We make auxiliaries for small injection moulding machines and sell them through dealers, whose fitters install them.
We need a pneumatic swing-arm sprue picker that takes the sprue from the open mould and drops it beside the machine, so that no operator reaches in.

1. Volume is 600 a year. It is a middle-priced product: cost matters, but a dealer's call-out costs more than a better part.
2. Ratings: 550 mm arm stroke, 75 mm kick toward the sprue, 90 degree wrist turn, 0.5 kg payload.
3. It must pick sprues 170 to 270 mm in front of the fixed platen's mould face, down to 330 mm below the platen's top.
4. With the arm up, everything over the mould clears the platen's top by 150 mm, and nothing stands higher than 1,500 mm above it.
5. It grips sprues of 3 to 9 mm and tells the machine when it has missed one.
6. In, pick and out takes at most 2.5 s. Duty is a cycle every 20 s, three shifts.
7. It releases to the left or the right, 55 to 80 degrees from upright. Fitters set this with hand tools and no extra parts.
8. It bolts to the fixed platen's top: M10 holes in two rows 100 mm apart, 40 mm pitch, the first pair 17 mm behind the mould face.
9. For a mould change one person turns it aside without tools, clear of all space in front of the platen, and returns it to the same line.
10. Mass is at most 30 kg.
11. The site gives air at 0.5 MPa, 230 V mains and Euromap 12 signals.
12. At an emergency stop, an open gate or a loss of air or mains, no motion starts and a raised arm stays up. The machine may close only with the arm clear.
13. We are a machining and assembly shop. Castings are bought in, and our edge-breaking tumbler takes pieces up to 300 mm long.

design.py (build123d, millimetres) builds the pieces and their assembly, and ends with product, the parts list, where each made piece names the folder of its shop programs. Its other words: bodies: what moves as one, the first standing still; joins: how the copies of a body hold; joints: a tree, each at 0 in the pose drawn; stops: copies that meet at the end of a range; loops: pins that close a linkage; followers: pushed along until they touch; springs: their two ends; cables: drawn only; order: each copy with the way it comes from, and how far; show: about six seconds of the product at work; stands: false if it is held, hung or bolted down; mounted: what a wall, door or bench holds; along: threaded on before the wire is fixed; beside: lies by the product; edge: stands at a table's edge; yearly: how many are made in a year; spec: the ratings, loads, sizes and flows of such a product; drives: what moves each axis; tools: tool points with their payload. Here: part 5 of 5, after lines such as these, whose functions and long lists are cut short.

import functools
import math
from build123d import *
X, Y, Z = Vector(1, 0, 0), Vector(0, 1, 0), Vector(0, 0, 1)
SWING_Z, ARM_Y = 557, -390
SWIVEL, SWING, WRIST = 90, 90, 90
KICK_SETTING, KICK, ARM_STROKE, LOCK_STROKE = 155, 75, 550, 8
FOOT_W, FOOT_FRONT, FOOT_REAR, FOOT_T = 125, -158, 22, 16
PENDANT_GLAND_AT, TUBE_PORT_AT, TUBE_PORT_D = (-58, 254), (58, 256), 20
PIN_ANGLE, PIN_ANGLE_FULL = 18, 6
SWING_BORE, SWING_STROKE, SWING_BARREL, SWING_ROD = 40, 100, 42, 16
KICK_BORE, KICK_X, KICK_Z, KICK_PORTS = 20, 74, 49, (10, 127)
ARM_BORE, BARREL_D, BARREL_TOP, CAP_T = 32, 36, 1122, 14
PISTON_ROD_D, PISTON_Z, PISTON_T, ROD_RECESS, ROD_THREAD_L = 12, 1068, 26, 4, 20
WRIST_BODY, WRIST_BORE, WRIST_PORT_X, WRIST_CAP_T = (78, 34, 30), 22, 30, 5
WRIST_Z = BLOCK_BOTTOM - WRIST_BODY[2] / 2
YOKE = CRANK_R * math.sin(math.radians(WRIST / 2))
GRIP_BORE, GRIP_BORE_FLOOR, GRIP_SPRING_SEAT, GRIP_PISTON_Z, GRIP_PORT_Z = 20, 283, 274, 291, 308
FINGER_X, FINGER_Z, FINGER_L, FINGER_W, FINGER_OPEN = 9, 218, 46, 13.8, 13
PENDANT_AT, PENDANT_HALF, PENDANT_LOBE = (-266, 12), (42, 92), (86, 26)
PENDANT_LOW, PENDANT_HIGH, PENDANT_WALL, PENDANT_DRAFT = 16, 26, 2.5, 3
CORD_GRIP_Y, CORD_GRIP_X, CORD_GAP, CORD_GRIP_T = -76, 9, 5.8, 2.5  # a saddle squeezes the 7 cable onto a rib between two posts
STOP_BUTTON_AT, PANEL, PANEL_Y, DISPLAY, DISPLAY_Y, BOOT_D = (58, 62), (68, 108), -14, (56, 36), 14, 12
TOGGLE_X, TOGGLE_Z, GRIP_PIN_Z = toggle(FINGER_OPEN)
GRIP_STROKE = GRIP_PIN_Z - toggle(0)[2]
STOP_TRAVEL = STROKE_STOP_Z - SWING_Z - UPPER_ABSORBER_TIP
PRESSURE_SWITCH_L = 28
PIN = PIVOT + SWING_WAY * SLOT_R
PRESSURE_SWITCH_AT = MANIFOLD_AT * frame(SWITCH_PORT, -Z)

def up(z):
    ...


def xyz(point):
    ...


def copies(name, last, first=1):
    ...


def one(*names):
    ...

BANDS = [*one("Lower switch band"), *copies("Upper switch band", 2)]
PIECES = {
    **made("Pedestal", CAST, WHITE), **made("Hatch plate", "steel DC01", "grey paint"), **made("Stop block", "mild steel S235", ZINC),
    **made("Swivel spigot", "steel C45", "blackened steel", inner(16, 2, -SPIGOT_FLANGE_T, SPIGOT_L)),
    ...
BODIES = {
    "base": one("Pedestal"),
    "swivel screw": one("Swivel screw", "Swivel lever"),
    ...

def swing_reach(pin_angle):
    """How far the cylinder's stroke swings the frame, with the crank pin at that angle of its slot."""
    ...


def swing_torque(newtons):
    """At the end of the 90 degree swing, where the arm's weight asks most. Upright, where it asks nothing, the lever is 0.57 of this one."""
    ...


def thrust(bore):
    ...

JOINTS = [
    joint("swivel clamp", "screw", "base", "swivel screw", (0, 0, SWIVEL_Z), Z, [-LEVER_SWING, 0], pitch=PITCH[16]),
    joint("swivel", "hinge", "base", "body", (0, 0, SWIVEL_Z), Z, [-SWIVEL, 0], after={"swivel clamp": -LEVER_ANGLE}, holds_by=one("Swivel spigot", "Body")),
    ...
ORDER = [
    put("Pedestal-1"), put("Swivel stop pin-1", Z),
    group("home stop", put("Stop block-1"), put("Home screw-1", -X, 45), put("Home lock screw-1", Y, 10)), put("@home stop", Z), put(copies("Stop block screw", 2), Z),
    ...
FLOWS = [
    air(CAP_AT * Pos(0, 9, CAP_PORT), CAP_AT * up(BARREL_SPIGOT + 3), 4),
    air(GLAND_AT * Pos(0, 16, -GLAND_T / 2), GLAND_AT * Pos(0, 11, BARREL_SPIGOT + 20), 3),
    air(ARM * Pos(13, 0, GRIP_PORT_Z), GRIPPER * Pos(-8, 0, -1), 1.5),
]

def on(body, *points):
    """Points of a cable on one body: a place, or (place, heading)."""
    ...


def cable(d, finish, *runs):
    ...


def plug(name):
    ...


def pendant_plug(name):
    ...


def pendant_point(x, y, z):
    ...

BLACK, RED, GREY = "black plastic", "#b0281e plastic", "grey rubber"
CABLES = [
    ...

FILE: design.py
    cable(3, BLACK, on("body", plug("air"), ((-42, -10, 305), -Z), ((0, -30, 280), X), ((PRESSURE_SWITCH_AT * up(PRESSURE_SWITCH_L)).position, Z))),
    # pendant
    cable(7, "black rubber", on("body", plug("pendant"), ((-56, -38, 320), -Z), ((PENDANT_GLAND_AT[0], -62, PENDANT_GLAND_AT[1]), -Y), ((PENDANT_GLAND_AT[0], -98, PENDANT_GLAND_AT[1]), -Y), ((-95, -125, 205), -Z)),
          on("base", ((-130, -10, 40), (-0.2, 1, -0.5)), (-185, 110, 4), (-275, 135, 4), (-365, 55, 4), (-345, -70, 4), (-250, -135, 4), (-165, -45, 4), (-156, 70, 12), (-212, 132, 12), (-300, 122, 12),
             (-350, 30, 12), (-335, -95, 12), (-296, -160, 14), (pendant_point(0, -PENDANT_HALF[1] - 38, 0), Y), (pendant_point(0, CORD_GRIP_Y, 0), Y), (pendant_plug("cable"), Y))),
    *(cable(1.6, RED, on("base", (pendant_plug("stop") + X * (5 * side + 1.25 * end), Z), (pendant_point(STOP_BUTTON_AT[0] - 7, STOP_BUTTON_AT[1] + 2.5 * side, 2 + 1.5 * end), X)))
      for side in (-1, 0, 1) for end in (-1, 1)),
    cable(1, GREY, on("base", (pendant_plug("keypad"), Z), (pendant_point(-12, DISPLAY_Y, PENDANT_HIGH - 7), Z))),
]


product = {
    "name": "Pneumatic swing-arm sprue picker robot",
    "yearly": 600,
    "pieces": PIECES,
    "bodies": BODIES,
    # Bearing seats, plain bushes and soft dowels are drawn at their nominal size; their k5, H7 and m6 fits give the interference
    "joins": [
        ["Swivel stop pin-1", "Pedestal-1", "press"], ["Swivel stop pin-2", "Body-1", "press"],
        ["Front bearing inner-1", "Swing shaft-1", "press"], ["Rear bearing inner-1", "Swing shaft-1", "press"], ["Frame root-1", "Swing shaft-1", "clamp"],
        *([name, "Rod eye-1", "press"] for name in copies("Eye bearing outer", 2)), *([name, "Frame root-1", "clamp"] for name in copies("Guide rod", 2)),
        *([name, "Swing cylinder-1", "clamp"] for name in BANDS), *([name, "Nose-1", "press"] for name in copies("Rail dowel", 2)),
        *([name, "Carriage-1", "press"] for name in copies("Tube bush", 2)), ["Rod bush-1", "Rod gland-1", "press"], ["Cushion-1", "Piston rod-1", "press"],
        *([name, "Wrist housing-1", "press"] for name in copies("Wrist bearing outer", 2)), ["Wrist bearing inner-1", "Wrist shaft-1", "press"], ["Wrist crank pin-1", "Wrist shaft-1", "press"],
        *([name, "Gripper body-1", "press"] for name in copies("Finger pin", 2)), *([f"Link pin-{k}", f"Finger-{k}", "press"] for k in (1, 2)),
        ["Piston pin-1", "Gripper piston-1", "press"], ["Piston magnet-1", "Gripper piston-1", "glue"], ["Power switch-1", "Mains cover-1", "snap"], ["Keypad-1", "Pendant top-1", "glue"],
    ],
    "joints": JOINTS,
    "loops": [
        {"between": ["swing rod", "crank pin"], "at": xyz(PIN), "axis": xyz(Y)},
        {"between": ["wrist piston", "gripper"], "type": "slot", "at": [YOKE, ARM_Y + YOKE, WRIST_Z], "axis": xyz(Z), "along": xyz(Y)},
        *({"between": [f"link {k}", "gripper piston"], "at": [0, ARM_Y - way * 5, GRIP_PIN_Z], "axis": xyz(Y)} for k, way in ((1, 1), (2, -1))),
    ],
    # Swing, wrist and lock end in their cylinders.
    "stops": [
        {"joint": "swivel", "at": 0, "between": ["Swivel stop pin-2", "Home screw-1"]}, {"joint": "swivel", "at": -SWIVEL, "between": ["Swivel stop pin-2", "Swivel stop pin-1"]},
        {"joint": "kick", "at": 0, "between": one("Carriage", "Kick stop nut")}, {"joint": "kick", "at": KICK, "between": ["Kick stop nut-2", "Kick stop-1"]},
        {"joint": "main arm", "at": 0, "between": one("Cushion", "Rod gland")}, {"joint": "main arm", "at": ARM_STROKE, "between": one("Stroke stop", "Arm stop nut")},
        {"joint": "grip", "at": 0, "between": one("Gripper piston", "Gripper head")}, {"joint": "grip", "at": round(GRIP_STROKE, 2), "between": copies("Finger", 2)},
    ],
    "followers": [{"joint": f"{name.lower()} plunger {k}", "between": [f"{name} absorber plunger-{k}", striker], "toward": 1}
                  for name, strikers in (("Kick", one("Carriage", "Kick stop")), ("Arm", one("Stroke stop", "End block"))) for k, striker in enumerate(strikers, 1)],
    "springs": [{"copy": "Gripper spring-1", "from": ["gripper", [0, ARM_Y, GRIP_SPRING_SEAT]], "to": ["gripper piston", [0, ARM_Y, GRIP_PISTON_Z]]}],
    "drives": [
        {"joint": "swing", "by": one("Swing cylinder", "Swing rod"), "rated": swing_torque(thrust(SWING_BORE) - thrust(SWING_ROD)), "peak": swing_torque(thrust(SWING_BORE)), "speed": 130},
        {"joint": "kick", "by": one("Kick cylinder", "Kick rod"), "rated": thrust(KICK_BORE) - thrust(8), "peak": thrust(KICK_BORE), "speed": 400},
        {"joint": "main arm", "by": one("Arm barrel", "Arm piston"), "rated": thrust(ARM_BORE) - thrust(PISTON_ROD_D), "peak": thrust(ARM_BORE), "speed": 700},  # as the shop sets the throttles; all but the grip is sized for 1200
        # The dump valve works the lock: it draws back when the controller lets the air in, and falls in at every stop.
        {"joint": "arm lock", "by": one("Lock cylinder", "Lock pin"), "rated": 30, "peak": 40, "speed": 100},
        # The wrist shares the swing's valve and turns only with it; it is listed as an axis of its own
        {"joint": "wrist stroke", "by": one("Wrist body", "Wrist piston"), "rated": 175, "peak": thrust(WRIST_BORE), "speed": 45},
        {"joint": "grip", "by": one("Gripper body", "Gripper piston"), "rated": 115, "peak": 135, "speed": 70},  # less the spring
    ],
    "tools": [{"on": "Gripper body-1", "at": [0, ARM_Y, FINGER_Z - FINGER_L + 8], "payload_kg": 0.5}],
    "cables": CABLES,
    "order": ORDER,
    "show": [
        {"move": {"arm lock": LOCK_STROKE}, "seconds": 0.1}, {"move": {"main arm": STOP_TRAVEL}, "seconds": 0.8}, {"move": {"kick": KICK}, "seconds": 0.4},
        {"move": {"grip": round(GRIP_STROKE, 2)}, "seconds": 0.2}, {"move": {"kick": 0}, "seconds": 0.4}, {"move": {"main arm": 0}, "seconds": 0.8},
        {"move": {"swing": math.floor(swing_reach(PIN_ANGLE)), "swing setting": 0, "wrist": WRIST}, "seconds": 0.8}, {"move": {"main arm": STOP_TRAVEL}, "seconds": 0.8}, {"move": {"grip": 0}, "seconds": 0.2},
        {"move": {"main arm": 0}, "seconds": 0.8}, {"move": {"swing": 0, "swing setting": 0, "wrist": 0}, "seconds": 0.8}, {"move": {"arm lock": 0}, "seconds": 0.1},
    ],
    "stands": False,
    "mounted": ["Pedestal-1"],
    "edge": [0, -1, 2 - FOOT_FRONT],
    "beside": [*one("Pendant bottom", "Pendant top", "Pendant board", "Keypad", "Stop button", "Stop button collar", "Stop button nut", "Cable boot", "Cord grip"),
               *copies("Pendant screw", 5), *copies("Pendant board screw", 4), *copies("Cord grip screw", 2)],
    "spec": {"grams": 27000, "volts": 230, "watts": 30, "flows": FLOWS},
}
